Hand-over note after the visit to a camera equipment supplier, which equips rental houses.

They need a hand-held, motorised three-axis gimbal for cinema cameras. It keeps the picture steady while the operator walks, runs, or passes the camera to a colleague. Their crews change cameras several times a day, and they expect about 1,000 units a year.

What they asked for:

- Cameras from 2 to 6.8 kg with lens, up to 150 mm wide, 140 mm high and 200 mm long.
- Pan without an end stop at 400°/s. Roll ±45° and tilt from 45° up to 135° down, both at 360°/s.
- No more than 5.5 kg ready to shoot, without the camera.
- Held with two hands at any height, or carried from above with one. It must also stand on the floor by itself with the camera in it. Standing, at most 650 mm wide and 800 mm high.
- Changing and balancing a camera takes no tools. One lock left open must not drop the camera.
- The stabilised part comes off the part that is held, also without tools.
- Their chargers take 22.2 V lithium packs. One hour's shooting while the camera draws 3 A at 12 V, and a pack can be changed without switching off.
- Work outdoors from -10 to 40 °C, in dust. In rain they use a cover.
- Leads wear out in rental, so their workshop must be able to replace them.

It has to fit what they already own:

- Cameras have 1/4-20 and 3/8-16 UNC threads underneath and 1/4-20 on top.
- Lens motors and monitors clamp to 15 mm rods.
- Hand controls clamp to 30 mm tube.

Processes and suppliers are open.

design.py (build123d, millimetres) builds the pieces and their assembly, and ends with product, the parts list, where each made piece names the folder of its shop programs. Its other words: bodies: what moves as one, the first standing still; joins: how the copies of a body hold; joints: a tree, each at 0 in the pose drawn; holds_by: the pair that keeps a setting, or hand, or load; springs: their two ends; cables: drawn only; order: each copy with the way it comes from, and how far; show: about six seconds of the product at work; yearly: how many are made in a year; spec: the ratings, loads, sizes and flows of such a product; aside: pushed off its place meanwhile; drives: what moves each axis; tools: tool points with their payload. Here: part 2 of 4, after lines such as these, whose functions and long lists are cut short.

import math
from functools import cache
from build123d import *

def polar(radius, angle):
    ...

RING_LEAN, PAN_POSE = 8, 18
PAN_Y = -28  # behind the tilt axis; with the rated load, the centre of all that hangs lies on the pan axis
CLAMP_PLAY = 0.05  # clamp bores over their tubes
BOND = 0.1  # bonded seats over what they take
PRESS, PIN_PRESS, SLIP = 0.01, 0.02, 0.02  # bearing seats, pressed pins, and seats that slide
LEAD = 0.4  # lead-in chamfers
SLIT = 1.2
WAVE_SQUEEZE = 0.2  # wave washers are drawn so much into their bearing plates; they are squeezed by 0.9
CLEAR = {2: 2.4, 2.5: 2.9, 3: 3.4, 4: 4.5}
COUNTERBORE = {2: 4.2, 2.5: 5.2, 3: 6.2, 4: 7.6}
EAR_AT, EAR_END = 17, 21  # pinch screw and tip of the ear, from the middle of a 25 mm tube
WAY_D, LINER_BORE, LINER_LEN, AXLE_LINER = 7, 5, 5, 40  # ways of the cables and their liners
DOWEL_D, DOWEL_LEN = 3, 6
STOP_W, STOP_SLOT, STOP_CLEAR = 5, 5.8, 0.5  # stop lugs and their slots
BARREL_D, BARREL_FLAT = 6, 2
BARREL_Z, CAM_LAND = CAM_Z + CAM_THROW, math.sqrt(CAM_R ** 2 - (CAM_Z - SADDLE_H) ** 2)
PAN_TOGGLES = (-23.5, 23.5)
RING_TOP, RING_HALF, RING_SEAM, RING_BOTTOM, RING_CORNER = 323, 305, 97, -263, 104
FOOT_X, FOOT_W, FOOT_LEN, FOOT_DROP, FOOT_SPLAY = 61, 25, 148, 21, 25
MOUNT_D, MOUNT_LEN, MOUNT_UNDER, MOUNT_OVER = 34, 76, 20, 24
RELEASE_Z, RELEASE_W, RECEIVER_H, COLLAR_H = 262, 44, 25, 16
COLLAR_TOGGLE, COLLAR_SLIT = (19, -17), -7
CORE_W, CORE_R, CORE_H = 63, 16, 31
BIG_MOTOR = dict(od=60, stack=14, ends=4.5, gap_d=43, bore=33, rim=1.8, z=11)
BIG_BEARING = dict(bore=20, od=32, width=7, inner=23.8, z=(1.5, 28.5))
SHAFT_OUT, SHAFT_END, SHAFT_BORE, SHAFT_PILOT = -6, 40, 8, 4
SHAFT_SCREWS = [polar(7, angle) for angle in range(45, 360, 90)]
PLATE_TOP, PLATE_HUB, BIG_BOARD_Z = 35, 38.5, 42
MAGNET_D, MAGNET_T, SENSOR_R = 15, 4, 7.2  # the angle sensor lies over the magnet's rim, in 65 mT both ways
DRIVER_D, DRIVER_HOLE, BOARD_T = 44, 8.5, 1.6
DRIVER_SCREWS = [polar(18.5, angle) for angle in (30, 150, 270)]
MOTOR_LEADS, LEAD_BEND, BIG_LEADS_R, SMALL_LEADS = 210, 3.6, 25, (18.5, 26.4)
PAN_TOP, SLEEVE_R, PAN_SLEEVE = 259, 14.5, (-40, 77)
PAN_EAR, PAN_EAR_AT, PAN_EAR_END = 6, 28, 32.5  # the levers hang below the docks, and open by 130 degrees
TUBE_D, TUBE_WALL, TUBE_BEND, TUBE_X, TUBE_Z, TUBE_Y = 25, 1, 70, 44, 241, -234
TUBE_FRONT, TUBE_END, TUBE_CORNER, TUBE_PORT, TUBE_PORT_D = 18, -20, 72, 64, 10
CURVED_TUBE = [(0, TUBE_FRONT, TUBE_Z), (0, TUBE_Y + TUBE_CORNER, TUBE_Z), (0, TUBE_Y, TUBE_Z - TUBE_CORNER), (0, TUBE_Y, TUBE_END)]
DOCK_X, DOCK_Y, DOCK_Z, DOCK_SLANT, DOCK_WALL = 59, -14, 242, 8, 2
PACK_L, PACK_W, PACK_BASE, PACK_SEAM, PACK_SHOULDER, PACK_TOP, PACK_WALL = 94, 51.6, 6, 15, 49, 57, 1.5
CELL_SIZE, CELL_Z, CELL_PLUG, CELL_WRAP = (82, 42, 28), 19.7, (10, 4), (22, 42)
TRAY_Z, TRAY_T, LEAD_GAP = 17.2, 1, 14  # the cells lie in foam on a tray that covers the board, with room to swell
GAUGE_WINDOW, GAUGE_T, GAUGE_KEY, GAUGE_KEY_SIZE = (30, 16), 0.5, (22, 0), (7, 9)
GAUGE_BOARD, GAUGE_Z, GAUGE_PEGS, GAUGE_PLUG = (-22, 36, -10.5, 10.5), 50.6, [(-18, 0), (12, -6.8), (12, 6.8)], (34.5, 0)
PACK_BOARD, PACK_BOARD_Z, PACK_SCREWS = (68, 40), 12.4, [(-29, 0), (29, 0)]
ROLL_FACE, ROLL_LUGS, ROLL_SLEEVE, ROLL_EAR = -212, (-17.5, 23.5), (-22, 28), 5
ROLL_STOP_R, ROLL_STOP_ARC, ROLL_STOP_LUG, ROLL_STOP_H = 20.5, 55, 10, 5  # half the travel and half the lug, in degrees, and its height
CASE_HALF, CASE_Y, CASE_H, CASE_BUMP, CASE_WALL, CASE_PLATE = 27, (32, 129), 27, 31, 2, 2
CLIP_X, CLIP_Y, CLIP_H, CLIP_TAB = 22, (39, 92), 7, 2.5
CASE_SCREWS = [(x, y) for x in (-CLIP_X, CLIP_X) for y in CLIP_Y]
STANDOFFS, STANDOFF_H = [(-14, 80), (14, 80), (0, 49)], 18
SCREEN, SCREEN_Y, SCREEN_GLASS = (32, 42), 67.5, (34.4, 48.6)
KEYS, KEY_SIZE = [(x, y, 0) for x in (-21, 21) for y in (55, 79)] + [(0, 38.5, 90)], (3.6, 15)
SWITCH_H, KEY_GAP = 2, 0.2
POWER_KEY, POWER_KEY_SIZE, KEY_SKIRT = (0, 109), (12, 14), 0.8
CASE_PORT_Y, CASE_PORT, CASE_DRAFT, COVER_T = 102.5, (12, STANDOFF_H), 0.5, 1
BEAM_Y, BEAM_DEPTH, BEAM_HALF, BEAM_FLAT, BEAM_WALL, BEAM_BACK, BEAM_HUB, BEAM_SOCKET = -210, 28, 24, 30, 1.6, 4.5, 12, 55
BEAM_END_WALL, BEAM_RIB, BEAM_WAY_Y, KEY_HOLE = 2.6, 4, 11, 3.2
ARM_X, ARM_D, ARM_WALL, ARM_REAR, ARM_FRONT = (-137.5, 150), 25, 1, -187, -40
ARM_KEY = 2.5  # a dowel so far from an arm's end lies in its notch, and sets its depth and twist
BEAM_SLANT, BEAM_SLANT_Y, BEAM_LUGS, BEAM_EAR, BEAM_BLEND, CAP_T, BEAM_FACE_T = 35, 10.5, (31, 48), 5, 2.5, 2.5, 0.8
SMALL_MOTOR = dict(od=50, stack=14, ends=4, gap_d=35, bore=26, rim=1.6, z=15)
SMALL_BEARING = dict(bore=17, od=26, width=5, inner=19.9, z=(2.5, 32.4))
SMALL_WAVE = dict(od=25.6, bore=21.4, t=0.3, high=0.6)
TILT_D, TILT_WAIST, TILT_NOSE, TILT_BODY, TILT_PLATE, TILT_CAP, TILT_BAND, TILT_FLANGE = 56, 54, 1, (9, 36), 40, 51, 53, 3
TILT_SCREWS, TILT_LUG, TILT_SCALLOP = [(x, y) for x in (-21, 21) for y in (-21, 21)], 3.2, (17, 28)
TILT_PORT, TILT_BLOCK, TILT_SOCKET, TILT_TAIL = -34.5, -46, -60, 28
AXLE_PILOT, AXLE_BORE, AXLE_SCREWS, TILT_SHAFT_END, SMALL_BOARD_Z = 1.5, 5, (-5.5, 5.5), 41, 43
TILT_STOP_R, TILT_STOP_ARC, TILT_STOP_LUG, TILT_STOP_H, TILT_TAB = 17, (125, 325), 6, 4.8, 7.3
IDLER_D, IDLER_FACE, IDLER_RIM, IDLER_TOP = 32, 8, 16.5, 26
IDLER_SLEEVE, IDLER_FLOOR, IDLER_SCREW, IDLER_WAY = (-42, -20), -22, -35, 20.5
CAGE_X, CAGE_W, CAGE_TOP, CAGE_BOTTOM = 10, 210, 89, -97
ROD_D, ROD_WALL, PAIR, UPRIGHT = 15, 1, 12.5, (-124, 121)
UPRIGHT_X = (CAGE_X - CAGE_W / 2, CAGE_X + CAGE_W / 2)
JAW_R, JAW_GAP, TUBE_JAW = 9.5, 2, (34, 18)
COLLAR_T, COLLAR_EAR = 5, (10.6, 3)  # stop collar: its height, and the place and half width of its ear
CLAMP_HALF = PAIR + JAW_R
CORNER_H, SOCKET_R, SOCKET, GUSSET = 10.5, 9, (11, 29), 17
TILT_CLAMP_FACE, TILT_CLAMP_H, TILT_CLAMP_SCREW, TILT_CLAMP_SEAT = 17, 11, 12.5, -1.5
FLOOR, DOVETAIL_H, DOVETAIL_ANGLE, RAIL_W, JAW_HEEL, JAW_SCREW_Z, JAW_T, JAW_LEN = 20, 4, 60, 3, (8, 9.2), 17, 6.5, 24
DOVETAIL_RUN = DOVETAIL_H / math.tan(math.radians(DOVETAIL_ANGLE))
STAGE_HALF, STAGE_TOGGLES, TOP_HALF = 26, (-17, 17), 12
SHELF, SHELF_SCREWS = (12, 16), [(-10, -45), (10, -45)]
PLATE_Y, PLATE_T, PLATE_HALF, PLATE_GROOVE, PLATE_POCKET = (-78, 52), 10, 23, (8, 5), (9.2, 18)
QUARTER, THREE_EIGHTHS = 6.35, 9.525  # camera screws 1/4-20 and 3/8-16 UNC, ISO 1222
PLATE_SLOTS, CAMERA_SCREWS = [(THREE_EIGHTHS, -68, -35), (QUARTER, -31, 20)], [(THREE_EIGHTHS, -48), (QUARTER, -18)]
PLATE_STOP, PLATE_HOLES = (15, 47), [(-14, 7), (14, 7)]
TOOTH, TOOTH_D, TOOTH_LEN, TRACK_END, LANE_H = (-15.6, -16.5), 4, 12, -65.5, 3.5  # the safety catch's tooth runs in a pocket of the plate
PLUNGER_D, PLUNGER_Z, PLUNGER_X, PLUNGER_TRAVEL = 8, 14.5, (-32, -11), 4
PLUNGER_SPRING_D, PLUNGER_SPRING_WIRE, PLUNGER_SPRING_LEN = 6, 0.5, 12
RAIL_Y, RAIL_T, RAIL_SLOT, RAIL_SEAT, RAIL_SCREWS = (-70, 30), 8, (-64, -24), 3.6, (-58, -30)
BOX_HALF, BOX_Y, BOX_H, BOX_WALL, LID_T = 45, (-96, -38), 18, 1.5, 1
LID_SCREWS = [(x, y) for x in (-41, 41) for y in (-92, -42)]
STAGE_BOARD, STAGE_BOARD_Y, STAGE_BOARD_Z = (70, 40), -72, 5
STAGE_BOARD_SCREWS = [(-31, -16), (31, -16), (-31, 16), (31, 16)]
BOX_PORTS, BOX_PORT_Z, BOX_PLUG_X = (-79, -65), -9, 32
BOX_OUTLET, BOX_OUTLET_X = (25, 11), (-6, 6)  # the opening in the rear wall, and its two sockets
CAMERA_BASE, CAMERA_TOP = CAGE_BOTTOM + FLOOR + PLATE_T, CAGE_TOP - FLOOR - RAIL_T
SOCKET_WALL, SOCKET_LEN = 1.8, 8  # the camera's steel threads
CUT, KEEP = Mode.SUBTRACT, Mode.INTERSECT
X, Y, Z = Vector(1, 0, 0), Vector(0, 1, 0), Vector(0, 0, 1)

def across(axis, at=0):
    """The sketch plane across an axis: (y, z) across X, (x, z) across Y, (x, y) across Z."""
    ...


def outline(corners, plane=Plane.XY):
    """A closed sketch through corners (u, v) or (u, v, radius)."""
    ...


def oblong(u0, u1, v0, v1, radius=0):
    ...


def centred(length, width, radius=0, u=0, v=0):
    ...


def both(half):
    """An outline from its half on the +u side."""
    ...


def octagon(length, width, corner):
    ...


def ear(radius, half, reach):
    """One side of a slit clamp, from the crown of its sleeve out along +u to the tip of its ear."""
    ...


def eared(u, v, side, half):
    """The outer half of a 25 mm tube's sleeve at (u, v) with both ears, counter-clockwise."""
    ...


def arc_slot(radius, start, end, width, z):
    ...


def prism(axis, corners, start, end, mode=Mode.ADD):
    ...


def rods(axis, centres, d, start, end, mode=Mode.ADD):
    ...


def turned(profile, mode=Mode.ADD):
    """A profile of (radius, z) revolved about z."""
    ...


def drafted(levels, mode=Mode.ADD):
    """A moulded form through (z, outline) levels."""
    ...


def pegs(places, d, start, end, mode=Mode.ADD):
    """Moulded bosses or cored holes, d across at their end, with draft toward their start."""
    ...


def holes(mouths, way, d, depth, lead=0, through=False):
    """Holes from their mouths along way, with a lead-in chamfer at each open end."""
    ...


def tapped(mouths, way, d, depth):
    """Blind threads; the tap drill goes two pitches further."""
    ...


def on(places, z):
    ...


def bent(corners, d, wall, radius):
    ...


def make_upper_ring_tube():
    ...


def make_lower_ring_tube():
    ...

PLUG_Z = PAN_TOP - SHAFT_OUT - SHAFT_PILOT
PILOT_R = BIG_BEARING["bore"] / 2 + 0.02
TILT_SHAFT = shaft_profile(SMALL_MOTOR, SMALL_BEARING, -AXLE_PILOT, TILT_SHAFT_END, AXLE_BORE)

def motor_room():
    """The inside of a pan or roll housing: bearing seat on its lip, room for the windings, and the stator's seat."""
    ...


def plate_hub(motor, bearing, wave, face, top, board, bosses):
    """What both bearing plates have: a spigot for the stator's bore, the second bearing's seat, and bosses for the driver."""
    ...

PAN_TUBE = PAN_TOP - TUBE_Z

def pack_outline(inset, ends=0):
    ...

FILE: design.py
@cache
def make_battery_board():
    with BuildPart() as board:
        prism("Z", centred(*PACK_BOARD), 0, BOARD_T)
        rods("Z", PACK_SCREWS, 2.5, 0, BOARD_T, CUT)
    return board.part


@cache
def make_curved_tube(side):
    with BuildPart() as tube:
        bent(CURVED_TUBE, TUBE_D, TUBE_WALL, TUBE_BEND)
        holes([(0, TUBE_Y, TUBE_PORT)], -side * X, TUBE_PORT_D, TUBE_D)  # the harness leaves toward the controller
    return tube.part


CAP_R, CAP_HEAD = TUBE_D / 2 - TUBE_WALL - 0.05, TUBE_D / 2 + 1.5  # the head ends the pan balance's rearward travel, with the controller 47 clear of the ring
TUBE_CAP = [(4, 0), (CAP_R - 1.6, 0), (CAP_R - 1.4, -6), (CAP_R - 0.1, -6), (CAP_R, 0), (CAP_HEAD, 0), (CAP_HEAD - 0.1, 1.2), (CAP_HEAD - 0.8, 1.8), (4.4, 1.8)]


@cache
def make_tube_cap():
    with BuildPart() as cap:
        turned(TUBE_CAP)
    return cap.part


# ---- Roll housing and controller
ROLL_TUBE = ROLL_FACE - TUBE_Y


def lug_notch(axis, side, u, start, end, low, high):
    """The scallop between two pinch lugs."""
    prism(axis, [(u + side * a, b, r) for a, b, r in oblong(SLEEVE_R + 0.3, EAR_END + 5, start + 4.5, end - 4.5, 3.2)], low, high, CUT)


@cache
def make_roll_housing():
    front, back, step = ROLL_TUBE - SLEEVE_R, ROLL_TUBE + SLEEVE_R, CORE_W / 2 + 1
    with BuildPart() as housing:
        prism("Y", both([(20, front), *eared(TUBE_X, ROLL_TUBE, 1, ROLL_EAR), (step, back, 3), (step, CORE_H)]), *ROLL_SLEEVE)
        prism("Z", centred(CORE_W, CORE_W, CORE_R), 0, CORE_H)
        motor_room()
        extrude(arc_slot(ROLL_STOP_R, -ROLL_STOP_LUG, ROLL_STOP_LUG, STOP_W, 0), amount=ROLL_STOP_H, dir=-Z)
        holes([(x, ROLL_SLEEVE[1], ROLL_TUBE) for x in (-TUBE_X, TUBE_X)], -Y, TUBE_D + CLAMP_PLAY, ROLL_SLEEVE[1] - TUBE_END, LEAD)
        holes([(x, ROLL_SLEEVE[0], ROLL_TUBE) for x in (-TUBE_X, TUBE_X)], Y, TUBE_D - 1.6, TUBE_END - ROLL_SLEEVE[0])  # the tubes stand on this shoulder
        lugs = [(side * (TUBE_X + EAR_AT), y) for side in (-1, 1) for y in ROLL_LUGS]
        prism("Y", centred(2 * (TUBE_X + EAR_AT), 3 * CORE_W), -CORE_W, CORE_W, KEEP)
        rods("Z", lugs, 9, ROLL_TUBE - ROLL_EAR, ROLL_TUBE + ROLL_EAR)
        for side in (-1, 1):
            lug_notch("Z", side, side * TUBE_X, *ROLL_LUGS, 0, back)
            prism("Y", centred(12, SLIT, 0, side * (TUBE_X + EAR_AT), ROLL_TUBE), *ROLL_SLEEVE, CUT)
        holes(on(lugs, back), -Z, COUNTERBORE[3], SLEEVE_R - ROLL_EAR)
        holes(on(lugs, ROLL_TUBE + ROLL_EAR), -Z, CLEAR[3], ROLL_EAR)
        holes(on(lugs, ROLL_TUBE), -Z, 3, 10)
    return housing.part


@cache
def make_tube_clip():
    near, r = TUBE_X - CLIP_X, SLEEVE_R - 0.3
    back, front = CASE_PLATE, CASE_PLATE + 2 * CLIP_TAB + SLIT
    with BuildPart() as clip:
        with BuildSketch(across("Z", -CLIP_H / 2)) as band:
            Circle(r)
            add(outline(oblong(-near - 4, 0, back, front)))
            fillet([v for v in band.vertices() if -r < v.X < -5 and v.Y > 1], 1.6)
        extrude(amount=CLIP_H)
        holes([(0, 0, -CLIP_H / 2)], Z, TUBE_D + CLAMP_PLAY, CLIP_H)
        prism("Z", oblong(-near - 4, 0, back + CLIP_TAB, front - CLIP_TAB), -CLIP_H, CLIP_H, CUT)
        holes([(-near, front, 0)], -Y, 3.2, front - back)
    return clip.part


def case_outline(inset):
    return both([(CASE_HALF - inset, CASE_Y[0] + inset, 4 - inset), (CASE_HALF - inset, CASE_Y[1] - inset, 20 - inset)])


@cache
def make_controller_plate():
    with BuildPart() as plate:
        prism("Z", case_outline(0), -CASE_PLATE, 0)
        rods("Z", CASE_SCREWS, 3.2, -CASE_PLATE, 0, CUT)
        rods("Z", STANDOFFS, 4.2, -CASE_PLATE, 0, CUT)
    return plate.part


@cache
def controller_case_room():
    w = CASE_WALL
    with BuildPart() as room:
        drafted([(0, case_outline(w)), (CASE_H - w, case_outline(w + CASE_DRAFT))])
        drafted([(CASE_H - w, oblong(-10, 10, 96.5, 123.5)), (CASE_BUMP - w, oblong(-8, 8, 99, 122))])
        for x, y in CASE_SCREWS:  # bosses that run into the side walls
            u = x + math.copysign(2, x)
            drafted([(0, centred(9, 5, 2.2, u, y)), (CASE_H - w, centred(9.5, 5.5, 2.4, u, y))], CUT)
        pegs(CASE_SCREWS, 1.9, 0, CASE_H - w - 0.5)
        prism("X", [(TUBE_PORT + u, z) for u, z in both([(5, 0), (4.4, 8)])], -CASE_HALF - 2, CASE_HALF + 2)  # harness from the tubes
        prism("X", [(CASE_PORT_Y + u, z) for u, z in both([(CASE_PORT[0] / 2, 0), (CASE_PORT[0] / 2 - 0.2, CASE_PORT[1])])], -CASE_HALF - 2, CASE_HALF + 2)  # accessory ports
        prism("Y", both([(9, 0), (8.6, STANDOFF_H + 2)]), CASE_Y[0] - 1, CASE_Y[0] + 3)  # plug and lead of the roll drive
    return room.part


@cache
def make_controller_case():
    with BuildPart() as case:
        drafted([(0, case_outline(0)), (CASE_H - 1.4, case_outline(CASE_DRAFT)), (CASE_H, case_outline(1.6))])
        drafted([(CASE_H, oblong(-12, 12, 93.5, 125.8)), (CASE_BUMP, oblong(-9.5, 9.5, 97.5, 124))])
        drafted([(0, oblong(-12, 12, CASE_Y[1] - 1.5, CASE_Y[1] + 1)), (CASE_H - 1, oblong(-10, 10, CASE_Y[1] - 2, CASE_Y[1] + 0.4)), (CASE_H + 1, oblong(-9, 9, CASE_Y[1] - 5, CASE_Y[1] - 2))])
        for x, y, turn in KEYS:  # a bezel round each key
            if turn:
                drafted([(CASE_H, centred(22, 8, 1, x, y)), (CASE_H + 1.2, centred(18, 6, 1, x, y))])
            elif x > 0:
                drafted([(0, centred(2 * CASE_HALF + 1.6, 19, 1, 0, y)), (CASE_H - 1, centred(2 * CASE_HALF + 0.8, 17, 1, 0, y)), (CASE_H, centred(2 * CASE_HALF - 0.6, 16, 1, 0, y))])
        add(controller_case_room(), mode=CUT)
        prism("Z", centred(*SCREEN, 0, 0, SCREEN_Y), CASE_H - CASE_WALL, CASE_H, CUT)
        prism("Z", centred(SCREEN_GLASS[0] + 0.4, SCREEN_GLASS[1] + 0.4, 0, 0, SCREEN_Y), CASE_H - 1, CASE_H, CUT)
        for x, y, turn in KEYS:
            length, width = KEY_SIZE[::-1] if turn else KEY_SIZE
            drafted([(CASE_H - CASE_WALL, centred(length + 0.4, width + 0.4, 1.2, x, y)), (CASE_H + 2, centred(length + 0.5, width + 0.5, 1.2, x, y))], CUT)
        prism("Z", centred(POWER_KEY_SIZE[0] + 0.4, POWER_KEY_SIZE[1] + 0.4, 1.2, *POWER_KEY), CASE_BUMP - CASE_WALL, CASE_BUMP, CUT)
    return case.part


def key(size, under, high, board):
    """A rubber key: its skirt lies under the case's face, and its stem stands just over the board's switch."""
    length, width = size
    drafted([(under - KEY_SKIRT, centred(length + 2, width + 2, 1)), (under, centred(length + 1.9, width + 1.9, 1))])
    drafted([(under, centred(length, width, 1)), (under + high, centred(length - 0.4, width - 1.2, 1))])
    pegs([(0, 0)], 2.6, under - KEY_SKIRT, board + BOARD_T + SWITCH_H + KEY_GAP)


@cache
def make_key():
    with BuildPart() as rubber:
        key(KEY_SIZE, CASE_H - CASE_WALL, CASE_WALL + 1.8, STANDOFF_H)
    return rubber.part


@cache
def make_power_key():
    with BuildPart() as rubber:
        key(POWER_KEY_SIZE, CASE_BUMP - CASE_WALL, CASE_WALL + 0.2, STANDOFF_H)
    return rubber.part


@cache
def make_gauge_key():
    with BuildPart() as rubber:
        key(GAUGE_KEY_SIZE, PACK_TOP - PACK_WALL, PACK_WALL + 0.3, GAUGE_Z)
    return rubber.part


def port_cover(length, width, corner):
    """A ribbed rubber cover, z out of the wall; its hollow plug is drawn 0.1 into the opening's sides."""
    prism("Z", centred(length + 2.4, width + 2.4, 1), 0, COVER_T)
    prism("Z", centred(length + 0.2, width + 0.2, corner), -2, 0)
    prism("Z", centred(length - 2.2, width - 2.2, 0.6), -2, 0, CUT)
    for v in (-3, 0, 3):
        prism("Z", centred(length - 3, 1, 0, 0, v), COVER_T, COVER_T + 0.4)


@cache
def make_port_cover():
    with BuildPart() as cover:
        port_cover(*CASE_PORT, 0.6)
    return cover.part


@cache
def make_outlet_cover():
    with BuildPart() as cover:
        port_cover(*BOX_OUTLET, 1.7)
    return cover.part


CONTROLLER_BOARD = both([(17, 35, 1), (17, 43, 1), (24, 43, 1), (24, 88, 1), (17, 88, 1), (17, 96, 1), (24, 96, 1), (24, 111, 1), (14, 122, 1)])


@cache
def make_controller_board():
    with BuildPart() as board:
        prism("Z", CONTROLLER_BOARD, 0, BOARD_T)
        rods("Z", STANDOFFS, 3.2, 0, BOARD_T, CUT)
    return board.part


def beam_face(inset, ends, end_inset=None):
    """The beam seen from the front, between the sleeves of the arms."""
    (left, right), taper = ARM_X, (BEAM_HALF - SLEEVE_R) / (-ARM_X[0] - SLEEVE_R - BEAM_FLAT)
    end, top = SLEEVE_R + (ends - SLEEVE_R) * taper - (end_inset or inset), BEAM_HALF - inset
    return [(left + ends, -end), (-BEAM_FLAT, -top), (BEAM_FLAT, -top), (right - ends, -end), (right - ends, end), (BEAM_FLAT, top), (-BEAM_FLAT, top), (left + ends, end)]


def slant(side, x):
    """The y of the beam's slanted rear corner, x from the arm's middle."""
    return BEAM_SLANT_Y + side * x * math.tan(math.radians(BEAM_SLANT))


@cache
def beam_hub():
    """The hub of the roll shaft, and the rib that ties it to both walls."""
    top = BEAM_HALF - BEAM_WALL
    with BuildSketch(across("Y", BEAM_BACK)) as hub:
        Circle(PILOT_R + 1.8)
        Rectangle(BEAM_RIB, 2 * top)
        with Locations((0, top + 0.5), (0, -top - 0.5)):
            Rectangle(BEAM_RIB + 8, 1)
        fillet([v for v in hub.vertices() if abs(abs(v.X) - BEAM_RIB / 2) < 0.01], 3.2)
    return hub.sketch


ARM_DOWEL_Y, ARM_DOWEL_X = ARM_REAR + ARM_KEY - BEAM_Y, ARM_D / 2 - ARM_WALL - 0.5


@cache
def make_roll_beam():
    left, right = ARM_X
    face = beam_face(0, SLEEVE_R)
    with BuildPart() as beam:
        prism("Y", [(left, -SLEEVE_R), *face[:4], (right, -SLEEVE_R), (right, SLEEVE_R), *face[4:], (left, SLEEVE_R)], 0, BEAM_DEPTH)
        fillet([edge for edge in beam.faces().sort_by(Axis.Y)[0].edges() if abs(edge.center().Z) > 1], BEAM_BLEND)
        for side, x in zip((-1, 1), ARM_X):
            prism("Y", [*eared(x, 0, side, BEAM_EAR), (x - side * SLEEVE_R, side * SLEEVE_R, SLEEVE_R), (x - side * SLEEVE_R, -side * SLEEVE_R, SLEEVE_R)], BEAM_BLEND, BEAM_SOCKET)
            prism("Z", [(x - side * 20, slant(1, -20)), (x + side * 25, slant(1, 25)), (x + side * 25, slant(1, -20))], -BEAM_HALF, BEAM_HALF, CUT)
            lug_notch("Z", side, x, *BEAM_LUGS, -SLEEVE_R, SLEEVE_R)
            prism("Z", oblong(x - 4.5, x + 4.5, BEAM_DEPTH + 2, BEAM_SOCKET - 6, 3.2), -SLEEVE_R, SLEEVE_R, CUT)  # window that shows the arm
            holes([(x, BEAM_SOCKET, 0)], -Y, ARM_D + CLAMP_PLAY, BEAM_SOCKET)
            prism("Y", centred(12, SLIT, 0, x + side * EAR_AT), 0, BEAM_SOCKET, CUT)
            holes([(x + side * 25, BEAM_WAY_Y, 0)], -side * X, WAY_D, 46)  # way from the arm into the beam
            holes([(x + side * 25, ARM_DOWEL_Y, 0)], -side * X, CLEAR[3], 25)
            holes([(x, ARM_DOWEL_Y, 0)], -side * X, DOWEL_D - PIN_PRESS, SLEEVE_R + 4)
        hollow = [(x, z, 5.2 if abs(x) > BEAM_FLAT else 0) for x, z in beam_face(BEAM_WALL, SLEEVE_R + 3, BEAM_END_WALL)]  # thicker where the face's bond carries most
        prism("Y", hollow, BEAM_BACK, BEAM_DEPTH, CUT)
        top = BEAM_HALF - BEAM_WALL
        prism("Y", [hollow[0], (-BEAM_FLAT, -top, 5.2), (-BEAM_FLAT, top, 5.2), hollow[7]], BEAM_WALL, BEAM_BACK, CUT)
        prism("Y", [hollow[3], hollow[4], (BEAM_FLAT, top, 5.2), (BEAM_FLAT, -top, 5.2)], BEAM_WALL, BEAM_BACK, CUT)
        extrude(beam_hub(), amount=BEAM_HUB - BEAM_BACK, dir=Y)
        holes([(0, 0, 0)], Y, 2 * PILOT_R, SHAFT_PILOT, LEAD)
        holes([(0, 0, 0)], Y, SHAFT_BORE, BEAM_HUB)
        holes([(x, 0, z) for x, z in SHAFT_SCREWS], Y, CLEAR[3], BEAM_HUB)
        extrude(Plane.XZ * arc_slot(ROLL_STOP_R, -ROLL_STOP_ARC - ROLL_STOP_LUG, ROLL_STOP_ARC + ROLL_STOP_LUG, STOP_SLOT, 0), amount=ROLL_STOP_H + STOP_CLEAR + ROLL_FACE - BEAM_Y, dir=Y, mode=CUT)
        lugs = [(x + side * EAR_AT, y) for side, x in zip((-1, 1), ARM_X) for y in BEAM_LUGS]
        holes(on(lugs, SLEEVE_R), -Z, COUNTERBORE[3], SLEEVE_R - BEAM_EAR)
        holes(on(lugs, BEAM_EAR), -Z, CLEAR[3], BEAM_EAR)
        holes(on(lugs, 0), -Z, 3, 10)
    return beam.part


@cache
def make_beam_face():
    with BuildPart() as plate:
        prism("Z", beam_face(0.2, SLEEVE_R + 0.5), 0, BEAM_FACE_T)
        rods("Z", SHAFT_SCREWS, KEY_HOLE, 0, BEAM_FACE_T, CUT)
    return plate.part


@cache
def make_arm_cap():
    """z along the arm; the cap lies flush in the beam's slanted corner."""
    layer = lambda low, high: [(-13, slant(1, -13) + low), (13, slant(1, 13) + low), (13, slant(1, 13) + high), (-13, slant(1, -13) + high)]
    with BuildPart() as recess:
        rods("Z", [(0, 0)], 19, 0, 25)
        prism("Y", layer(-1, 0.5), -13, 13, KEEP)
    with BuildPart() as cap:
        rods("Z", [(0, 0)], ARM_D - 2 * BOND, 0, 25)
        prism("Y", layer(0, CAP_T), -13, 13, KEEP)
        add(recess.part, mode=CUT)
    return cap.part


# ---- Tilt drive and idler
@cache
def tilt_outline(z, arm=False):
    """A band of the tilt motor with its four screw lugs, or the barrel between the bands with the block that takes the arm."""
    r = (TILT_WAIST if arm else TILT_D) / 2
    with BuildSketch(across("Z", z)) as barrel:
        Circle(r)
        with Locations(*TILT_SCREWS):
            Circle(TILT_LUG)
        if arm:
            add(outline(both([(SLEEVE_R, TILT_BLOCK), (24.8, -22.5, 10), (26.3, -5)])))
        fillet([v for v in barrel.vertices() if abs(math.hypot(v.X, v.Y) - r) < 0.01 and (v.Y if arm else abs(v.Y)) > 1], 3.2)
    return barrel.sketch


TILT_ARM = UPRIGHT_X[0] - TILT_CLAMP_FACE - ARM_X[0]
IDLER_ARM = ARM_X[1] - UPRIGHT_X[1] - TILT_CLAMP_FACE
TILT_RIM = SMALL_MOTOR["od"] / 2 - 0.7


@cache
def make_tilt_housing():
    (start, end), seat = TILT_BODY, (SMALL_MOTOR["od"] + CLAMP_PLAY) / 2
    with BuildPart() as scallops:  # the front lugs stand at the barrel's ends only
        turned(oblong(TILT_WAIST / 2, TILT_D, *TILT_SCALLOP))
        prism("Z", oblong(-TILT_D, TILT_D, 5, TILT_D), start, end, KEEP)
    with BuildPart() as housing:
        extrude(tilt_outline(start, True), amount=end - start)
        add(scallops.part, mode=CUT)
        prism("Z", both([(SLEEVE_R, TILT_BLOCK), (SLEEVE_R, -29)]), end, TILT_PLATE)
        rods("Y", [(0, TILT_ARM)], 2 * SLEEVE_R - 0.4, TILT_SOCKET, TILT_BLOCK)
        prism("Z", oblong(-8, 8, TILT_SOCKET + 4, TILT_SOCKET + 7.4), TILT_ARM + SLEEVE_R - 1, TILT_PLATE, CUT)  # groove
        turned([(0, start), (TILT_RIM + LEAD, start), (TILT_RIM, start + LEAD), (TILT_RIM, SMALL_MOTOR["z"]), (seat, SMALL_MOTOR["z"]), (seat, end - LEAD), (seat + LEAD, end), (0, end)], CUT)
        holes([(0, TILT_SOCKET, TILT_ARM)], Y, ARM_D + BOND, ARM_FRONT - TILT_SOCKET, LEAD)
        holes([(0, ARM_FRONT, TILT_ARM)], Y, ARM_D - 2 * ARM_WALL, 11)
        holes([(0, TILT_PORT, TILT_PLATE)], -Z, WAY_D, TILT_PLATE - TILT_ARM)  # way from the arm to the driver
        holes([(0, ARM_FRONT - ARM_KEY, start)], Z, DOWEL_D - PIN_PRESS, TILT_ARM - start)
        tapped(on(TILT_SCREWS, start), Z, 2.5, 6)
        tapped(on(TILT_SCREWS, end), -Z, 2.5, 6)
    return housing.part


@cache
def make_tilt_nose():
    face, seat, lip = TILT_BODY[0], (SMALL_BEARING["od"] - PRESS) / 2, SMALL_BEARING["z"][0]
    boss, spigot = lip + SMALL_BEARING["width"], TILT_RIM - 0.02
    with BuildPart() as nose:
        extrude(tilt_outline(face - TILT_FLANGE), amount=TILT_FLANGE)
        turned([(0, TILT_NOSE), (21, TILT_NOSE), (26, face - TILT_FLANGE), (spigot, face - TILT_FLANGE), (spigot, face + 1), (0, face + 1)])
        turned([(0, TILT_NOSE), (seat - 1.8, TILT_NOSE), (seat - 1.8, lip), (seat, lip), (seat, boss - LEAD), (seat + LEAD, boss), (22, boss), (22, face + 1), (0, face + 1)], CUT)
        extrude(arc_slot(TILT_STOP_R, TILT_STOP_ARC[0] - TILT_STOP_LUG, TILT_STOP_ARC[1] + TILT_STOP_LUG, STOP_SLOT, TILT_NOSE), amount=TILT_STOP_H + STOP_CLEAR - TILT_NOSE, mode=CUT)
        holes(on(TILT_SCREWS, face), -Z, CLEAR[2.5], TILT_FLANGE)
    return nose.part


def lead_room(start, end):
    """Where the tilt motor's leads loop from its windings into their plug."""
    extrude(outline(oblong(*SMALL_LEADS, -5, 5, 3.1), across("Z", start).rotated((0, 0, MOTOR_LEADS - 180))), amount=end - start, mode=CUT)


@cache
def make_tilt_plate():
    face = TILT_BODY[1]
    with BuildPart() as plate:
        extrude(tilt_outline(face), amount=TILT_PLATE - face)
        plate_hub(SMALL_MOTOR, SMALL_BEARING, SMALL_WAVE, face, TILT_PLATE, SMALL_BOARD_Z, [(-x, -y) for x, y in DRIVER_SCREWS])
        holes(on(TILT_SCREWS, face), Z, CLEAR[2.5], TILT_PLATE - face)
        lead_room(face - 1, TILT_PLATE)
    return plate.part


def teardrop(radius, tail):
    """A round cap that runs out in a tail toward the arm."""
    lean = math.radians(TILT_TAIL)
    return both([((radius + tail * math.sin(lean)) / math.cos(lean), tail), (radius, -radius * math.tan(lean / 2), radius), (radius, radius, radius)])


@cache
def make_tilt_cap():
    pad, r, roof = TILT_PLATE + TILT_FLANGE, TILT_D / 2, TILT_CAP - 1.4
    with BuildPart() as cap:
        extrude(tilt_outline(TILT_PLATE), amount=TILT_FLANGE)
        drafted([(TILT_PLATE, teardrop(r, TILT_BLOCK)), (TILT_CAP - 4, teardrop(r, TILT_BLOCK)), (TILT_CAP, teardrop(r - 3, TILT_BLOCK + 9))])
        prism("X", [(-36, TILT_CAP), (23.5, TILT_CAP), (20, TILT_BAND), (-24, TILT_BAND)], -7, 7)  # raised band
        rods("Z", [(0, 0)], DRIVER_D + 3, TILT_PLATE, roof, CUT)
        lead_room(TILT_PLATE, SMALL_BOARD_Z + 1)
        prism("Z", oblong(-4, 4, TILT_PORT - 3.5, 0, 3.2), TILT_PLATE, roof - 2, CUT)  # tunnel for the harness
        holes(on(TILT_SCREWS, TILT_CAP), -Z, COUNTERBORE[2.5], TILT_CAP - pad)
        holes(on(TILT_SCREWS, pad), -Z, CLEAR[2.5], TILT_FLANGE)
    return cap.part


@cache
def make_tilt_shaft():
    with BuildPart() as shaft:
        turned(TILT_SHAFT)
        tapped([(x, 0, -AXLE_PILOT) for x in AXLE_SCREWS], Z, 3, 9)
    return shaft.part


@cache
def make_idler_housing():
    r, (rear, front) = IDLER_D / 2, IDLER_SLEEVE
    crown = r - (IDLER_TOP - IDLER_RIM)
    with BuildPart() as housing:
        prism("Z", both([(r, front), (r, r, r)]), IDLER_FACE, IDLER_TOP)
        prism("Y", both([(r, 0), (r, IDLER_RIM), (crown, IDLER_TOP)]), front, r, KEEP)
        prism("X", [(front, 0), (r, 0), (r, IDLER_RIM), (crown, IDLER_TOP), (front, IDLER_TOP)], -r, r, KEEP)
        prism("Y", both([(SLEEVE_R, IDLER_ARM - SLEEVE_R, SLEEVE_R), *((v, IDLER_ARM + u, radius) for u, v, radius in ear(SLEEVE_R, BEAM_EAR, EAR_END))]), rear, front)
        holes([(0, rear, IDLER_ARM)], Y, ARM_D + CLAMP_PLAY, IDLER_FLOOR - rear, LEAD)
        prism("Y", oblong(-SLIT / 2, SLIT / 2, IDLER_ARM + ARM_D / 2 - 1, IDLER_ARM + EAR_END), rear, front, CUT)
        holes([(SLEEVE_R, IDLER_SCREW, IDLER_ARM + EAR_AT)], -X, COUNTERBORE[3], SLEEVE_R - BEAM_EAR)
        holes([(BEAM_EAR, IDLER_SCREW, IDLER_ARM + EAR_AT)], -X, CLEAR[3], BEAM_EAR)
        holes([(0, IDLER_SCREW, IDLER_ARM + EAR_AT)], -X, 3, 10)
        holes([(0, 0, IDLER_FACE)], Z, SMALL_BEARING["od"] + SLIP, SMALL_BEARING["width"] + 0.5, LEAD)  # the bearing floats
        holes([(0, 0, IDLER_FACE)], Z, 23, SMALL_BEARING["width"] + 1.5)
        holes([(0, 0, IDLER_FACE)], Z, 10, IDLER_WAY + 3 - IDLER_FACE)  # way from the arm to the hollow axle
        holes([(0, IDLER_FLOOR, IDLER_WAY)], Y, WAY_D, -IDLER_FLOOR - 2)
    return housing.part


AXLE_R, AXLE_END = (SMALL_BEARING["bore"] + PRESS) / 2, IDLER_FACE + SMALL_BEARING["width"]
IDLER_AXLE = [(AXLE_BORE / 2, -AXLE_PILOT), (AXLE_R - LEAD, -AXLE_PILOT), (AXLE_R, LEAD - AXLE_PILOT), (AXLE_R, IDLER_FACE - 2), (9.7, IDLER_FACE - 2), (9.7, IDLER_FACE), (AXLE_R, IDLER_FACE),
              (AXLE_R, AXLE_END - LEAD), (AXLE_R - LEAD, AXLE_END), (AXLE_BORE / 2 + 0.8, AXLE_END), (AXLE_BORE / 2, AXLE_END - 0.8)]


@cache
def make_idler_axle():
    with BuildPart() as axle:
        turned(IDLER_AXLE)
        tapped([(x, 0, -AXLE_PILOT) for x in AXLE_SCREWS], Z, 3, 9)
    return axle.part


# ---- Cage
@cache
def tube_jaw_section():
    """As (x, z) of its toggle, which draws it onto a pair of tubes and these into the saddles of a block."""
    with BuildSketch() as section:
        with Locations((0, -JAW_R)):
            SlotCenterToCenter(2 * PAIR, 2 * JAW_R)
        add(outline(oblong(-TUBE_JAW[0] / 2, TUBE_JAW[0] / 2, JAW_GAP / 2 - JAW_R, 1)), mode=KEEP)
        with Locations((-PAIR, -JAW_R), (PAIR, -JAW_R)):
            Circle((ROD_D + CLAMP_PLAY) / 2, mode=CUT)
    return section.sketch


@cache
def make_tube_jaw(length=TUBE_JAW[1], toggles=(0,)):
    with BuildPart() as jaw:
        extrude(Plane.XZ * tube_jaw_section(), amount=length / 2, both=True)
        holes([(0, y, 0) for y in toggles], -Z, CLEAR[3], JAW_R)
    return jaw.part


def make_stage_jaw():
    return make_tube_jaw(2 * STAGE_HALF, STAGE_TOGGLES)

@cache
def make_corner_clamp():
    floor, end = SOCKET
    with BuildPart() as clamp:
        for y, out in ((-PAIR, 180), (PAIR, 0)):  # fluted sockets of the cross tubes, each with its gusset
            prism("X", [(y + u, z, r) for u, z, r in both([(SOCKET_R, -SOCKET_R, SOCKET_R), (SOCKET_R, 2.4, SOCKET_R), (1.5, GUSSET, 0)])], JAW_R, end)
            flutes = [polar(SOCKET_R + 2.75, 270 + (90 - out) / 90 * angle) for angle in (0, 28, 56, 84)]
            rods("X", [(y + u, z) for u, z in flutes], 6.4, floor + 2, end, CUT)
        prism("Y", [(floor + 1, GUSSET), (end, SOCKET_R), (end, GUSSET)], -CLAMP_HALF, CLAMP_HALF, CUT)
        prism("Z", oblong(JAW_GAP / 2, JAW_R, -CLAMP_HALF, CLAMP_HALF), -CORNER_H, CORNER_H)
        rods("Z", [(0, -PAIR), (0, PAIR)], ROD_D + CLAMP_PLAY, -CORNER_H, CORNER_H, CUT)
        holes([(end, y, 0) for y in (-PAIR, PAIR)], -X, ROD_D + BOND, end - floor, 0.3)
        holes([(JAW_R, 0, 0)], -X, 3, JAW_R)
    return clamp.part


@cache
def make_tilt_clamp():
    face = TILT_CLAMP_FACE
    with BuildPart() as clamp:
        prism("Z", [(-JAW_R, -CLAMP_HALF, JAW_R), (face, -CLAMP_HALF, 1), (face, CLAMP_HALF, 1), (-JAW_R, CLAMP_HALF, JAW_R)], -TILT_CLAMP_H, TILT_CLAMP_H)
        prism("X", both([(6, -TILT_CLAMP_H), (6, -TILT_STOP_R - 3.5, 4.5)]), face - TILT_TAB, face)  # tab with the stop lug
        extrude(across("X", face) * arc_slot(TILT_STOP_R, 270 - TILT_STOP_LUG, 270 + TILT_STOP_LUG, STOP_W, 0), amount=TILT_STOP_H, dir=X)
        holes([(0, y, -TILT_CLAMP_H) for y in (-PAIR, PAIR)], Z, ROD_D + CLAMP_PLAY, 2 * TILT_CLAMP_H, 0.3, True)
        for side in (-1, 1):
            prism("Z", centred(face, SLIT, 0, face / 2, side * PAIR), -TILT_CLAMP_H, TILT_CLAMP_H, CUT)
            holes([(TILT_CLAMP_SCREW, side * CLAMP_HALF, 0)], -side * Y, CLEAR[3], JAW_R)
            holes([(TILT_CLAMP_SCREW, side * PAIR, 0)], -side * Y, 3, PAIR)
        holes([(face, 0, 0)], -X, SMALL_BEARING["bore"] + 0.04, AXLE_PILOT, 0.3)
        prism("X", centred(6.4, 17.4, 3.2), -JAW_R, TILT_CLAMP_SEAT, CUT)
        holes([(face, 0, 0)], -X, AXLE_BORE, face + JAW_R)
        holes([(face, 0, z) for z in AXLE_SCREWS], -X, CLEAR[3], face + JAW_R)
    return clamp.part


@cache
def make_stop_collar():
    at, half = COLLAR_EAR
    with BuildPart() as collar:
        rods("Z", [(0, 0)], 2 * JAW_R, 0, COLLAR_T)
        prism("Z", both([(v, -u, r) for u, v, r in ear(JAW_R, half, at + 2.6)][::-1] + [(JAW_R, 0)]), 0, COLLAR_T)
        holes([(0, 0, 0)], Z, ROD_D + CLAMP_PLAY, COLLAR_T)
        prism("Z", oblong(-SLIT / 2, SLIT / 2, -2 * at, 0), 0, COLLAR_T, CUT)
        holes([(-JAW_R, -at, COLLAR_T / 2)], X, COUNTERBORE[2], JAW_R - half)
        holes([(-half, -at, COLLAR_T / 2)], X, CLEAR[2], half)
        holes([(0, -at, COLLAR_T / 2)], X, 2, JAW_R)
    return collar.part


def slider(half, toggles):
    """A block that rides on a pair of cross tubes, with the fixed rail of a dovetail; z toward the camera."""
    foot = RAIL_W - half
    prism("X", oblong(-CLAMP_HALF, CLAMP_HALF, JAW_GAP / 2, FLOOR), -half, half)
    prism("Y", [(-half, FLOOR), (foot, FLOOR), (foot + DOVETAIL_RUN, FLOOR + DOVETAIL_H), (-half, FLOOR + DOVETAIL_H)], -CLAMP_HALF, CLAMP_HALF)
    rods("X", [(-PAIR, 0), (PAIR, 0)], ROD_D + CLAMP_PLAY, -half, half, CUT)
    tapped([(x, 0, JAW_GAP / 2) for x in toggles], Z, 3, 7.5)
    tapped([(half, 0, JAW_SCREW_Z)], -X, 3, 12)


@cache
def make_stage():
    x, y = TOOTH
    with BuildPart() as stage:
        slider(STAGE_HALF, STAGE_TOGGLES)
        prism("Z", [(-15, -CLAMP_HALF), (-15, -51, 4), (15, -51, 4), (15, -CLAMP_HALF)], *SHELF)
        holes(on(SHELF_SCREWS, SHELF[0]), Z, CLEAR[3], SHELF[1] - SHELF[0])
        prism("Z", [(u, v, 3.2) for u, v in [(19.5, -19.5), (19.5, -4), (10.5, -4), (10.5, 4), (19.5, 4), (19.5, 19.5), (-17.5, 19.5), (-17.5, -10.5), (4, -10.5), (4, -19.5)]], SHELF[0], FLOOR, CUT)
        holes([(-STAGE_HALF, y, PLUNGER_Z)], X, PLUNGER_D, STAGE_HALF + PLUNGER_X[1] + PLUNGER_TRAVEL)
        holes([(-STAGE_HALF, y, PLUNGER_Z)], X, PLUNGER_SPRING_D + 0.5, STAGE_HALF + PLUNGER_X[1] + PLUNGER_SPRING_LEN)
        prism("Z", oblong(x - TOOTH_D / 2, x + TOOTH_D / 2 + PLUNGER_TRAVEL + 0.4, y - 2.1, y + 2.1, 1.6), PLUNGER_Z, FLOOR, CUT)
    return stage.part


PLUNGER_R = PLUNGER_D / 2 - 0.05
PLUNGER = [(0, PLUNGER_X[0]), (PLUNGER_R - 0.6, PLUNGER_X[0]), (PLUNGER_R, PLUNGER_X[0] + 0.6), (PLUNGER_R, PLUNGER_X[1] - LEAD), (PLUNGER_R - LEAD, PLUNGER_X[1]), (0, PLUNGER_X[1])]


@cache
def make_plate_catch():
    """The button that moves the tooth over to the plate's way out; z is the stage's x."""
    with BuildPart() as catch:
        turned(PLUNGER)
        holes([(-PLUNGER_R, 0, TOOTH[0])], X, TOOTH_D - PIN_PRESS, PLUNGER_D)
    return catch.part


@cache
def make_plate_spring():
    with BuildPart() as spring:
        turned(oblong(PLUNGER_SPRING_D / 2 - PLUNGER_SPRING_WIRE, PLUNGER_SPRING_D / 2, 0, PLUNGER_SPRING_LEN))
    return spring.part


@cache
def make_top_clamp():
    with BuildPart() as clamp:
        slider(TOP_HALF, [0])
        for side in (-1, 1):  # lightening pockets
            prism("Z", centred(13, 15, 3.2, 1, side * 12), 10, FLOOR, CUT)
    return clamp.part


LIP = RAIL_W + 0.1
JAW_PROFILE = [(0, JAW_HEEL[0]), (JAW_T, JAW_HEEL[0]), (JAW_T, FLOOR + DOVETAIL_H - 1), (JAW_T - 1, FLOOR + DOVETAIL_H), (-LIP - DOVETAIL_RUN, FLOOR + DOVETAIL_H),
               (-LIP - DOVETAIL_RUN / 10, FLOOR + DOVETAIL_H / 10), (0.6, FLOOR + DOVETAIL_H / 10), (0.6, JAW_HEEL[1]), (0, JAW_HEEL[1])]


@cache
def make_dovetail_jaw():
    """x from the slider's side: the heel bears there."""
    with BuildPart() as jaw:
        prism("Y", JAW_PROFILE, -JAW_LEN / 2, JAW_LEN / 2)
        holes([(JAW_T, 0, JAW_SCREW_Z)], -X, CLEAR[3], JAW_T)
    return jaw.part


def dovetail(half, top, thick):
    foot, neck = half - RAIL_W - 0.1, DOVETAIL_H + 0.4
    run = DOVETAIL_RUN / DOVETAIL_H
    return [(foot - 0.4, 0), (foot - 0.4 * run, 0.4), (foot - neck * run, neck), (top, neck), (top, thick - 0.6), (top - 0.6, thick)]


PLATE_PROFILE = both([PLATE_GROOVE, (PLATE_GROOVE[0], 0), *dovetail(STAGE_HALF, PLATE_HALF, PLATE_T)])
RAIL_PROFILE = both(dovetail(TOP_HALF, 9, RAIL_T))


def screw_slot(d, start, end, high):
    prism("Z", oblong(-d / 2 - 0.15, d / 2 + 0.15, start, end, d / 2 + 0.15), 0, high, CUT)


@cache
def make_camera_plate():
    (inner, outer), rear = PLATE_POCKET, PLATE_Y[0]
    lane = TOOTH[0] + PLUNGER_TRAVEL - TOOTH_D / 2 - 0.4
    with BuildPart() as plate:
        prism("Y", PLATE_PROFILE, *PLATE_Y)
        for slot in PLATE_SLOTS:
            screw_slot(*slot, PLATE_T)
        for side in (-1, 1):  # pockets; the rear end of the left one stops on the tooth
            prism("Z", oblong(*sorted((side * inner, side * outer)), TRACK_END, PLATE_STOP[1] - 5, 2.1), 0, PLATE_T - 2.5, CUT)
        prism("Z", [(-inner, rear), (-inner, TRACK_END + 3), (lane, TRACK_END + 3), (lane, TRACK_END - 3), (-outer - 0.5, rear)], 0, LANE_H, CUT)  # its ramp leads the tooth in
        holes([(*PLATE_STOP, 0)], Z, 3, PLATE_T)
        tapped([(x, rear, z) for x, z in PLATE_HOLES], Y, 3, 6)
    return plate.part


@cache
def make_top_rail():
    with BuildPart() as rail:
        prism("Y", RAIL_PROFILE, *RAIL_Y)
        screw_slot(QUARTER, *RAIL_SLOT, RAIL_T)
        screw_slot(9.7, RAIL_SLOT[0] - 1.7, RAIL_SLOT[1] + 1.7, RAIL_SEAT)
    return rail.part


@cache
def make_stage_box():
    """z = 0 is its top; it is open below."""
    (rear, front), w, boss = BOX_Y, BOX_WALL, 7.5
    x, y0, y1 = BOX_HALF - w, rear + w, front - w
    with BuildPart() as box:
        prism("Z", oblong(-BOX_HALF, BOX_HALF, rear, front, 1.5), -BOX_H, 0)
        prism("Z", both([(BOX_HALF - boss, y0, 3.2), (BOX_HALF - boss, rear + boss, 2), (x, rear + boss, 3.2), (x, front - boss, 3.2), (BOX_HALF - boss, front - boss, 2), (BOX_HALF - boss, y1, 3.2)]), -BOX_H, -w, CUT)
        prism("Z", both([(15, front - 11, 3), (15, y1, 2.2), (19, y1), (19, front)]), -6, -w)
        feet = [(u, STAGE_BOARD_Y + v) for u, v in STAGE_BOARD_SCREWS]
        for u, v in feet:
            rods("Z", [(u, v)], 5, -STAGE_BOARD_Z, -w)
        holes(on(feet, -STAGE_BOARD_Z), Z, 2, STAGE_BOARD_Z)
        holes(on(SHELF_SCREWS, 0), -Z, 3, 6)
        tapped(on(LID_SCREWS, -BOX_H), Z, 2.5, 6)
        holes([(BOX_HALF, y, BOX_PORT_Z) for y in BOX_PORTS], -X, 6, w)  # harness in, camera power out
        prism("Y", centred(*BOX_OUTLET, 1.7, 0, BOX_PORT_Z), rear, y0, CUT)
        for u in (-15, 15):  # seams
            prism("Y", centred(1.6, 2 * BOX_H + 4, 0, u), rear, rear + 0.4, CUT)
        for v in (front - 28, front - 14):
            prism("X", centred(1.6, 2 * BOX_H + 4, 0, v), -BOX_HALF, 0.4 - BOX_HALF, CUT)
    return box.part


@cache
def make_stage_lid():
    with BuildPart() as lid:
        prism("Z", oblong(-BOX_HALF, BOX_HALF, *BOX_Y, 1.5), 0, LID_T)
        rods("Z", LID_SCREWS, CLEAR[2.5], 0, LID_T, CUT)
    return lid.part


@cache
def make_stage_board():
    with BuildPart() as board:
        prism("Z", centred(*STAGE_BOARD), 0, BOARD_T)
        rods("Z", STAGE_BOARD_SCREWS, 2.2, 0, BOARD_T, CUT)
    return board.part


# ---- Bought parts
@cache
def make_screw(d, length, head, high, key=0, dome=0):
    with BuildPart() as screw:
        turned([(0, -length), (d / 2, -length), (d / 2, 0), (head / 2, 0), (head / 2, high, dome), (0, high)])
        if key:
            with BuildSketch(across("Z", high)):
                RegularPolygon(key / 2, 6, major_radius=False)
            extrude(amount=-0.55 * high, mode=CUT)
    return screw.part


@cache
def make_set_screw(d, length):
    with BuildPart() as screw:
        turned([(0, -length), (0.38 * d, -length), (d / 2, 0.12 * d - length), (d / 2, 0), (0, 0)])
    return screw.part


def cap_screw(d, length):
    return make_screw(d, length, {2: 3.8, 2.5: 4.5, 3: 5.5, 4: 7}[d], d, {2: 1.5, 2.5: 2, 3: 2.5, 4: 3}[d])


def button_screw(d, length):
    return make_screw(d, length, 1.9 * d, 0.55 * d, d - 1, 0.45 * d)


@cache
def make_nut(d, flats, high, collar):
    with BuildPart() as nut:
        with BuildSketch():
            RegularPolygon(flats / 2, 6, major_radius=False)
            Circle(d / 2, mode=CUT)
        extrude(amount=high)
        turned(oblong(d / 2, flats / 2 - 0.4, high, high + collar))
    return nut.part


@cache
def make_tube(d, bore, length):
    with BuildPart() as tube:
        turned(oblong(bore / 2, d / 2, 0, length))
    return tube.part


@cache
def make_arm(length, keyed_front):
    """z from its rear end; its notches lie toward +x."""
    notch = DOWEL_D + CLAMP_PLAY
    with BuildPart() as arm:
        turned(oblong(ARM_D / 2 - ARM_WALL, ARM_D / 2, 0, length))
        for z in (0, length)[:1 + keyed_front]:
            prism("X", centred(notch, 2 * ARM_KEY + DOWEL_D, notch / 2, 0, z), 0, ARM_D, CUT)
    return arm.part


def bearing_rings(bearing):
    return make_tube(bearing["inner"], bearing["bore"], bearing["width"]), make_tube(bearing["od"], bearing["inner"] + 0.04, bearing["width"])


@cache
def make_wave_washer(od, bore, t, high):
    wave = (high + WAVE_SQUEEZE - t) / 2
    rims = [Edge.make_spline([(d / 2 * math.cos(a), d / 2 * math.sin(a), wave + wave * math.cos(3 * a)) for a in map(math.radians, range(0, 360, 10))], periodic=True) for d in (bore, od)]
    with BuildPart() as washer:
        extrude(Face.make_surface_from_curves(*rims), amount=t, dir=Z)
    return washer.part


@cache
def make_motor(od, stack, ends, gap_d, bore, rim, z):
    """Stack, windings and rotor of a frameless motor with 18 slots and 20 poles."""
    outer, inner, magnets = od / 2 - rim, gap_d / 2 + 1.3, gap_d / 2 - 0.6
    with BuildPart() as laminations:
        turned(oblong(gap_d / 2, od / 2, z, z + stack))
        with Locations((0, 0, z + stack / 2)), PolarLocations(gap_d / 2, 18):
            Box(2.4, 1.2, stack, mode=CUT)
    with BuildPart() as windings:
        for root, tip in ((z, z - ends), (z + stack, z + stack + ends)):
            turned([(inner, root), (outer, root), (outer, tip, 1.5), (inner, tip, 1.5)])
            with Locations((0, 0, tip)), PolarLocations((outer + inner) / 2, 18):
                Box(outer - inner + 2, 0.9, 1.5 * ends, mode=CUT)
    with BuildPart() as rotor:
        turned(oblong(bore / 2, magnets, z - 2, z + stack + 2))
        with Locations((0, 0, z + stack / 2)), PolarLocations(magnets, 20):
            Box(4, 0.5, stack + 4, mode=CUT)
    return laminations.part, windings.part, rotor.part


@cache
def make_grommet():
    with BuildPart() as grommet:
        turned([(2, 1.5), (4.5, 1.5, 0.6), (4.5, 0), (3, 0), (3, -BOX_WALL), (4.5, -BOX_WALL), (4.5, -BOX_WALL - 1.5, 0.6), (2, -BOX_WALL - 1.5)])
    return grommet.part


@cache
def make_port_grommet():
    """As it lies in the wall of a curved tube: z along the tube, x out through the port."""
    r = TUBE_D / 2
    with BuildPart() as grommet:
        for inner, outer in ((r - TUBE_WALL - 1.5, r - TUBE_WALL), (r, r + 1.5)):
            turned(oblong(inner, outer, -8, 8))
        rods("X", [(0, 0)], TUBE_PORT_D, r - TUBE_WALL - 1.4, r + 0.5)
        rods("X", [(0, 0)], TUBE_PORT_D + 3, 0, TUBE_D, KEEP)
        rods("X", [(0, 0)], 7, 0, TUBE_D, CUT)
    return grommet.part


@cache
def make_tube_plug(d):
    """A ribbed plug for a 1 mm wall; its ribs bend over in the tube, and are drawn 0.1 into it"""
    r = d / 2
    with BuildPart() as plug:
        turned([(0, 0), (r - 3.8, 0), (r - 3.8, -13), (r - 2.2, -13), (r - 2.2, 0), (r, 0), (r, 4, 1.6), (0, 4)])
        for k in range(1, 5):
            turned(oblong(r - 3, r - 0.9, -2.8 * k, 0.9 - 2.8 * k))
    return plug.part


@cache
def make_block(*layers):
    """A part of stacked rectangles (length, width, from, to)."""
    with BuildPart() as block:
        for length, width, start, end in layers:
            prism("Z", centred(length, width), start, end)
    return block.part


@cache
def make_cells():
    length, width, high = CELL_SIZE
    with BuildPart() as cells:
        for k in range(6):
            prism("X", oblong(-width / 2, width / 2, k * high / 6 - 0.01 * k, (k + 1) * high / 6, 1.5), -length / 2, length / 2)
    return cells.part


@cache
def make_cell_wrap():
    """Foam tape as the shell squeezes it; its ends leave a way for the leads."""
    (low, high), (length, width, _) = CELL_WRAP, CELL_SIZE
    with BuildPart() as wrap:
        drafted([(low, pack_outline(PACK_WALL + 0.15)), (high, pack_outline(PACK_WALL + 0.6))])
        prism("Z", centred(length, width), low, high, CUT)
        prism("Z", oblong(0, PACK_L, -LEAD_GAP / 2, LEAD_GAP / 2), low, high, CUT)
    return wrap.part


@cache
def make_camera():
    with BuildPart() as camera:
        prism("Y", [(x, z + (CAMERA_BASE + CAMERA_TOP) / 2) for x, z in octagon(86, CAMERA_TOP - CAMERA_BASE, 4)], -80, 6)
        prism("X", [(-80, -42), (-118, -42), (-118, 50), (-110, 60), (-80, 60)], -32, 34)  # battery module
        for low, high in ((-48, 26), (34, 56)):  # side plates
            prism("X", [(y - 36, z + (low + high) / 2) for y, z in octagon(62, high - low, 3)], -45, 45)
        for z in range(-62, -46, 4):  # vents
            prism("Y", oblong(-26, 26, z, z + 2), -80, -78, CUT)
        holes([(x, -118, 38) for x in (-22, 24)], Y, 9, 4)
        holes([(-45, y, z) for y in (-60, -12) for z in (-40, 18, 48)], X, 4, 2)  # screws of the side plates
        prism("X", oblong(-66, -34, -12, 12, 3), -52, -45)  # media bay
        prism("Y", oblong(-28, 30, -34, 18, 2), -121, -118)  # battery plate
        for x in (-16, 0, 16):  # sockets
            rods("Y", [(x, 25)], 9, -124, -118)
        for d, start, end in ((70, 6, 16), (80, 16, 48), (98, 48, 66), (102, 66, 74), (98, 74, 96), (102, 96, 104), (98, 104, 132)):  # lens with its geared rings
            rods("Y", [(0, 12)], d, start, end)
        holes([(0, 132, 12)], -Y, 88, 6)
        for d, y in CAMERA_SCREWS:
            holes([(0, y, CAMERA_BASE)], Z, d + 2 * SOCKET_WALL, SOCKET_LEN)
        holes([(0, y, CAMERA_TOP) for y in RAIL_SCREWS], -Z, QUARTER + 2 * SOCKET_WALL, SOCKET_LEN)
    return camera.part


# ---- Frames
def frame(origin, z, x=None):
    return Plane(origin, x_dir=x, z_dir=z).location


RING = Pos(0, 0, FOOT_DROP) * Rot(-RING_LEAN, 0, 0) * Pos(0, 0, -RING_BOTTOM)
GIMBAL = RING * Rot(0, 0, PAN_POSE) * Pos(0, -PAN_Y, 0)
RELEASE = RING * Pos(0, 0, RELEASE_Z)
COLLAR = RELEASE * Pos(0, 0, RECEIVER_H)
POST = RING * Pos(0, 0, RING_TOP + MOUNT_OVER)
FEET = [Pos(side * FOOT_X, 0, FOOT_DROP) for side in (-1, 1)]
SEAMS = [RING * Rot(0, 0, turn) * Pos(-RING_HALF, 0, RING_SEAM) for turn in (0, 180)]
PAN = GIMBAL * frame((0, PAN_Y, PAN_TOP), -Z, X)
PLUG_AT = GIMBAL * Pos(0, PAN_Y, PLUG_Z)
ROLL = GIMBAL * frame((0, ROLL_FACE, 0), -Y, X)
DRIVES = [PAN * Rot(0, 0, 180), ROLL]
TILT = GIMBAL * frame((UPRIGHT_X[0] - TILT_CLAMP_FACE, 0, 0), -X, Z)
IDLER = GIMBAL * frame((UPRIGHT_X[1] + TILT_CLAMP_FACE, 0, 0), X, -Z)
DOCKS = [GIMBAL * Pos(side * DOCK_X, DOCK_Y, DOCK_Z) * Rot(0, -side * DOCK_SLANT, 0) * frame((0, 0, 0), side * X, side * Y) for side in (-1, 1)]
CASE = GIMBAL * frame((0, TUBE_Y, 0), -Y, X)
BEAM = GIMBAL * Pos(0, BEAM_Y, 0)
TILT_CLAMPS = [GIMBAL * Pos(x, 0, 0) * Rot(0, 0, turn) for x, turn in zip(UPRIGHT_X, (180, 0))]
CORNERS = [GIMBAL * frame((x, 0, z), up * Z, inward * X) for z, up in ((CAGE_BOTTOM, 1), (CAGE_TOP, -1)) for x, inward in zip(UPRIGHT_X, (1, -1))]
STAGE = GIMBAL * Pos(0, 0, CAGE_BOTTOM)
TOP = GIMBAL * Pos(0, 0, CAGE_TOP) * Rot(180, 0, 0)
JAWS = [STAGE * Pos(STAGE_HALF, 0, 0), TOP * Pos(TOP_HALF, 0, 0)]
BOX = STAGE * Pos(0, 0, SHELF[0])
STAGE_BOARD_AT = BOX * frame((0, STAGE_BOARD_Y, -STAGE_BOARD_Z), -Z, X)
DRIVERS = [*(drive * Pos(0, 0, BIG_BOARD_Z) for drive in DRIVES), TILT * Pos(0, 0, SMALL_BOARD_Z) * Rot(0, 0, 180)]
LINERS = [*(drive * Pos(*polar(BIG_LEADS_R, MOTOR_LEADS), PLATE_TOP - LINER_LEN) for drive in DRIVES),
          *(BEAM * frame((x - side * (ARM_D / 2 + BOND), BEAM_WAY_Y, 0), -side * X) for side, x in zip((-1, 1), ARM_X)),
          *(IDLER * frame((0, IDLER_FLOOR + y, IDLER_WAY), Y) for y in (0, 2 * LINER_LEN)), TILT * Pos(0, TILT_PORT, TILT_PLATE - LINER_LEN)]
TOGGLES = [*(corner * frame((-JAW_R, 0, 0), -X, Y) for corner in CORNERS),  # 1 to 4
           *(clamp * frame((TILT_CLAMP_SCREW, side * CLAMP_HALF, 0), side * Y, -X) for clamp in TILT_CLAMPS for side in (-1, 1)),  # 5 to 8
           *(STAGE * frame((x, 0, -JAW_R), -Z, Y) for x in STAGE_TOGGLES), TOP * frame((0, 0, -JAW_R), -Z, -Y),  # 9 to 11
           *(jaw * frame((JAW_T, 0, JAW_SCREW_Z), X, Y) for jaw in JAWS),  # 12, 13
           COLLAR * frame((*COLLAR_TOGGLE, COLLAR_H / 2), -Y, -X)]  # 14
PAN_LEVERS = [PAN * frame((side * (TUBE_X + PAN_EAR), 0, PAN_TUBE + PAN_EAR_AT), side * X, Z) for side in (-1, 1)]
DRAW_SCREWS = [*TOGGLES, *(lever * Pos(0, y, 0) for lever in PAN_LEVERS for y in PAN_TOGGLES)]  # 15 to 18 on the pan levers
LONG_DRAW_SCREWS, JAWED = len(TOGGLES), (1, 2, 3, 4, 11)  # the toggles that have a tube jaw of their own
STOP_COLLARS = [GIMBAL * Pos(x, -PAIR, UPRIGHT[0]) for x in UPRIGHT_X]
ARM_DOWELS = [*(BEAM * frame((x - side * ARM_DOWEL_X, ARM_DOWEL_Y, 0), -side * X) for side, x in zip((-1, 1), ARM_X)), TILT * frame((0, ARM_FRONT - ARM_KEY, TILT_ARM - ARM_DOWEL_X), -Z)]
PLUNGER_AT = STAGE * frame((0, TOOTH[1], PLUNGER_Z), X, Z)
CASE_SIDES = [Vector(side * (CASE_H - 1.4), 0, CASE_DRAFT).normalized() for side in (-1, 1)]
PORT_COVERS = [CASE * frame((side * (CASE_HALF - CASE_PORT[1] / 2 * out.Z), CASE_PORT_Y, CASE_PORT[1] / 2), out, Y) for side, out in zip((-1, 1), CASE_SIDES)]

if __name__ == "__main__":
    big_stack, big_windings, big_rotor = make_motor(**BIG_MOTOR)
    small_stack, small_windings, small_rotor = make_motor(**SMALL_MOTOR)
    big_inner, big_outer = bearing_rings(BIG_BEARING)
    small_inner, small_outer = bearing_rings(SMALL_BEARING)
    big_bearings = [drive * Pos(0, 0, z) for drive in DRIVES for z in BIG_BEARING["z"]]
    small_bearings = [*(TILT * Pos(0, 0, z) for z in SMALL_BEARING["z"]), IDLER * Pos(0, 0, IDLER_FACE)]
    magnets = [*(drive * Pos(0, 0, SHAFT_END - MAGNET_T) for drive in DRIVES), TILT * Pos(0, 0, TILT_SHAFT_END - MAGNET_T)]
    head = Pos(0, 0, BARREL_Z + BARREL_FLAT)
    rod_bore, ((_, large), (_, small)) = ROD_D - 2 * ROD_WALL, CAMERA_SCREWS
    assembly = Compound(children=[
        *[RING * Rot(0, 0, turn) * make_upper_ring_tube() for turn in (0, 180)],  # Upper ring tube
        *[RING * Rot(0, 0, turn) * make_lower_ring_tube() for turn in (0, 180)],  # Lower ring tube
